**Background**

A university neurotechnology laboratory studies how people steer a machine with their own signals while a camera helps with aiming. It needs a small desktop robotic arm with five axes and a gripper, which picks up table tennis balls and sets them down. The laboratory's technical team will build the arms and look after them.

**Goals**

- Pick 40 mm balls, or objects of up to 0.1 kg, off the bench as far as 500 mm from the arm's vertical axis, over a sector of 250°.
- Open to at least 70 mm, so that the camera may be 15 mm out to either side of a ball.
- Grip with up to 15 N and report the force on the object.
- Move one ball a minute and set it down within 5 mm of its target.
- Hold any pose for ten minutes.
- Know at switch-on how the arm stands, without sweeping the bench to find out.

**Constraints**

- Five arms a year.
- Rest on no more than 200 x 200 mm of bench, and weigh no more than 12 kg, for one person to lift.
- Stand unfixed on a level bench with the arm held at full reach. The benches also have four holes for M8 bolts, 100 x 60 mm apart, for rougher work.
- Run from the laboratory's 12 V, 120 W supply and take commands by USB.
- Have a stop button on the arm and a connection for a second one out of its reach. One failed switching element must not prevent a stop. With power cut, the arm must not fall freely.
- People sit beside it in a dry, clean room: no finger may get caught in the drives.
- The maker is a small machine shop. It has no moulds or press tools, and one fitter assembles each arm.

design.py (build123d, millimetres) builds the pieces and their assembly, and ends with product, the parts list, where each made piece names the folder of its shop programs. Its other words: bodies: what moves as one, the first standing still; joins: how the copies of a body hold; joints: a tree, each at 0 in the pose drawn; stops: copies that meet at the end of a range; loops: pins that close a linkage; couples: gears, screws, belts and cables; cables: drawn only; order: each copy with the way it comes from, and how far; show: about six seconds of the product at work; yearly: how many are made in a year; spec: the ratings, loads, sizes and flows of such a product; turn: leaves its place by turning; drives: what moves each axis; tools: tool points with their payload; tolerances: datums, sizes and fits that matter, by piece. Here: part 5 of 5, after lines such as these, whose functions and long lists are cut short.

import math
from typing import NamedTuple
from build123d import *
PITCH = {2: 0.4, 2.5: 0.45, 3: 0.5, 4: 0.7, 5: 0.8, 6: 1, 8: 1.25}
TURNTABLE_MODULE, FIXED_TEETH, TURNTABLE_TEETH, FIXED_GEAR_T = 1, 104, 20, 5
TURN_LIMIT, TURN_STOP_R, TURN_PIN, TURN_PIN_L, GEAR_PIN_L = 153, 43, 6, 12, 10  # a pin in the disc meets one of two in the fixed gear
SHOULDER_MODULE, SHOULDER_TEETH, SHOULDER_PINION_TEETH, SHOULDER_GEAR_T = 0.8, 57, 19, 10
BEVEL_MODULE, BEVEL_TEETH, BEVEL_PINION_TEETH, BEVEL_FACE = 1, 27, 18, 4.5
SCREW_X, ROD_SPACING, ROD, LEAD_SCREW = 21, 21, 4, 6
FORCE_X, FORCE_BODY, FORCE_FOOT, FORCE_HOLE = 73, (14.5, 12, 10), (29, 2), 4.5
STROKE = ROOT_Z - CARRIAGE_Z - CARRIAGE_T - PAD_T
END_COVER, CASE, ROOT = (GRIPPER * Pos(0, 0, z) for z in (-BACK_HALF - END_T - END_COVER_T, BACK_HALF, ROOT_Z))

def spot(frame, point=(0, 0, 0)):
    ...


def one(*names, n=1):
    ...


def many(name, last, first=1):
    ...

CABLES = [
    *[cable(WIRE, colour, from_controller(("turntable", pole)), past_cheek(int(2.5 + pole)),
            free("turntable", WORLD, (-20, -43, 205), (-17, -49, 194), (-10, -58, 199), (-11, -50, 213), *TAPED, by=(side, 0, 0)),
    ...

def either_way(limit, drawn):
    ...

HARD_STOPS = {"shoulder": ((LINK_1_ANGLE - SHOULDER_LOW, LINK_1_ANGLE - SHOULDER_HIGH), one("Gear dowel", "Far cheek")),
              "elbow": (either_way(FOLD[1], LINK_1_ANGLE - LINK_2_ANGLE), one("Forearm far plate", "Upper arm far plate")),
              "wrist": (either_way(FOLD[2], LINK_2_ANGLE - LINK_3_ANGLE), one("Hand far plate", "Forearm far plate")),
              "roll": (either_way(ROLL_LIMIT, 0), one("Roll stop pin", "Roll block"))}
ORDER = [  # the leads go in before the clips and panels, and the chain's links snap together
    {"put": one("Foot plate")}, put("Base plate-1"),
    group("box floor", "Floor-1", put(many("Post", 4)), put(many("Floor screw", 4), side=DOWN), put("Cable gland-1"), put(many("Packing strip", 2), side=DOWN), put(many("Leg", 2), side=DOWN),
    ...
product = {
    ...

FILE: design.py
    "stops": [*({"joint": joint, "at": end, "between": pair} for joint, (ends, pair) in HARD_STOPS.items() for end in ends),
              *({"joint": "turn", "at": end, "between": ["Turntable stop pin-1", f"Gear stop pin-{n}"]} for n, end in enumerate(either_way(TURN_LIMIT, 0), 1)),
              {"joint": "grip", "at": 0, "between": ["Guide bush-1", "End plate-1"]}, {"joint": "grip", "at": STROKE, "between": ["Finger pad-1", "Finger face-1"]}],  # the pad gives until the current limit is reached
    "couples": [
        {"follows": "turntable pinion", "drive": "turn", "ratio": FIXED_TEETH / TURNTABLE_TEETH, "between": ["Turntable pinion-1", "Fixed gear-1"]},
        {"follows": "potentiometer pinion", "drive": "turn", "ratio": FIXED_TEETH / TURNTABLE_TEETH, "between": ["Potentiometer pinion-1", "Fixed gear-1"]},
        {"follows": "shoulder pinion", "drive": "shoulder", "ratio": -SHOULDER_TEETH / SHOULDER_PINION_TEETH, "between": ["Shoulder pinion-1", "Shoulder gear-1"]},
        *[{"follows": f"{axis} pinion", "drive": axis, "ratio": -BEVEL_TEETH / BEVEL_PINION_TEETH, "between": one("Bevel pinion", "Bevel wheel", n=n)} for n, axis in ((1, "elbow"), (2, "wrist"))],
        {"follows": "lead screw", "drive": "grip", "ratio": -360 / PITCH[LEAD_SCREW], "between": ["Lead screw-1", "Lead nut-1"]},
        {"follows": "grip pinion", "drive": "lead screw", "ratio": -1, "between": many("Grip gear", 2)}],
    "drives": [  # the motor's rating times the last stage, less its friction; peaks at the bridges' current limit
        {"joint": "turn", "by": one("Turntable gearhead", "Turntable motor shaft"), "rated": 7.4, "peak": 7.4, "speed": 45, "brake": False},
        {"joint": "shoulder", "by": one("Arm gearhead", "Arm motor shaft"), "rated": 11.4, "peak": 16, "speed": 25, "brake": False},
        {"joint": "elbow", "by": one("Arm gearhead", "Arm motor shaft", n=2), "rated": 5.5, "peak": 8, "speed": 35, "brake": False},
        {"joint": "wrist", "by": one("Arm gearhead", "Arm motor shaft", n=3), "rated": 5.5, "peak": 5.5, "speed": 45, "brake": False},
        {"joint": "roll", "by": one("Roll gearhead", "Roll motor shaft"), "rated": 0.6, "peak": 1.3, "speed": 90, "brake": False},
        {"joint": "grip", "by": one("Grip gearhead", "Grip motor shaft"), "rated": 20, "peak": 34, "speed": 6, "brake": False}],  # at the pad, where the bushes' friction leaves 0.28 of the nut's force
    "tools": [{"on": "Finger face-1", "at": spot(ROOT, (FORCE_X, 0, -20)), "payload_kg": 0.1}],
    # Each far plate is screwed to its bare housing and mount, which a mandrel holds in line, and the dowel holes are reamed through both.
    # The pieces are then marked as a set and parted, and the plate's holes are opened to a slip fit
    "tolerances": {"together": [["Upper arm far plate", "Hinge housing"], ["Upper arm far plate", "Motor mount"], ["Forearm far plate", "Hinge housing"]]},
    "cables": CABLES,
    "order": ORDER,
    "show": [
        {"move": {"shoulder": 45, "elbow": -150, "wrist": -165, "roll": 90}, "seconds": 2},
        {"move": {"shoulder": 25, "elbow": -145, "wrist": -167}, "seconds": 0.7},
        {"move": {"grip": 48}, "seconds": 0.8},
        {"move": {"shoulder": 55, "elbow": -160, "turn": 35, "roll": 30}, "seconds": 1},
        {"move": {"shoulder": 25, "elbow": -145, "turn": 70, "roll": 0}, "seconds": 1},
        {"move": {"grip": 0}, "seconds": 0.6},
        {"move": {"shoulder": 0, "elbow": 0, "wrist": 0, "turn": 0}, "seconds": 1.9}],
    "spec": {"grams": 10700, "volts": 12, "watts": 120}}
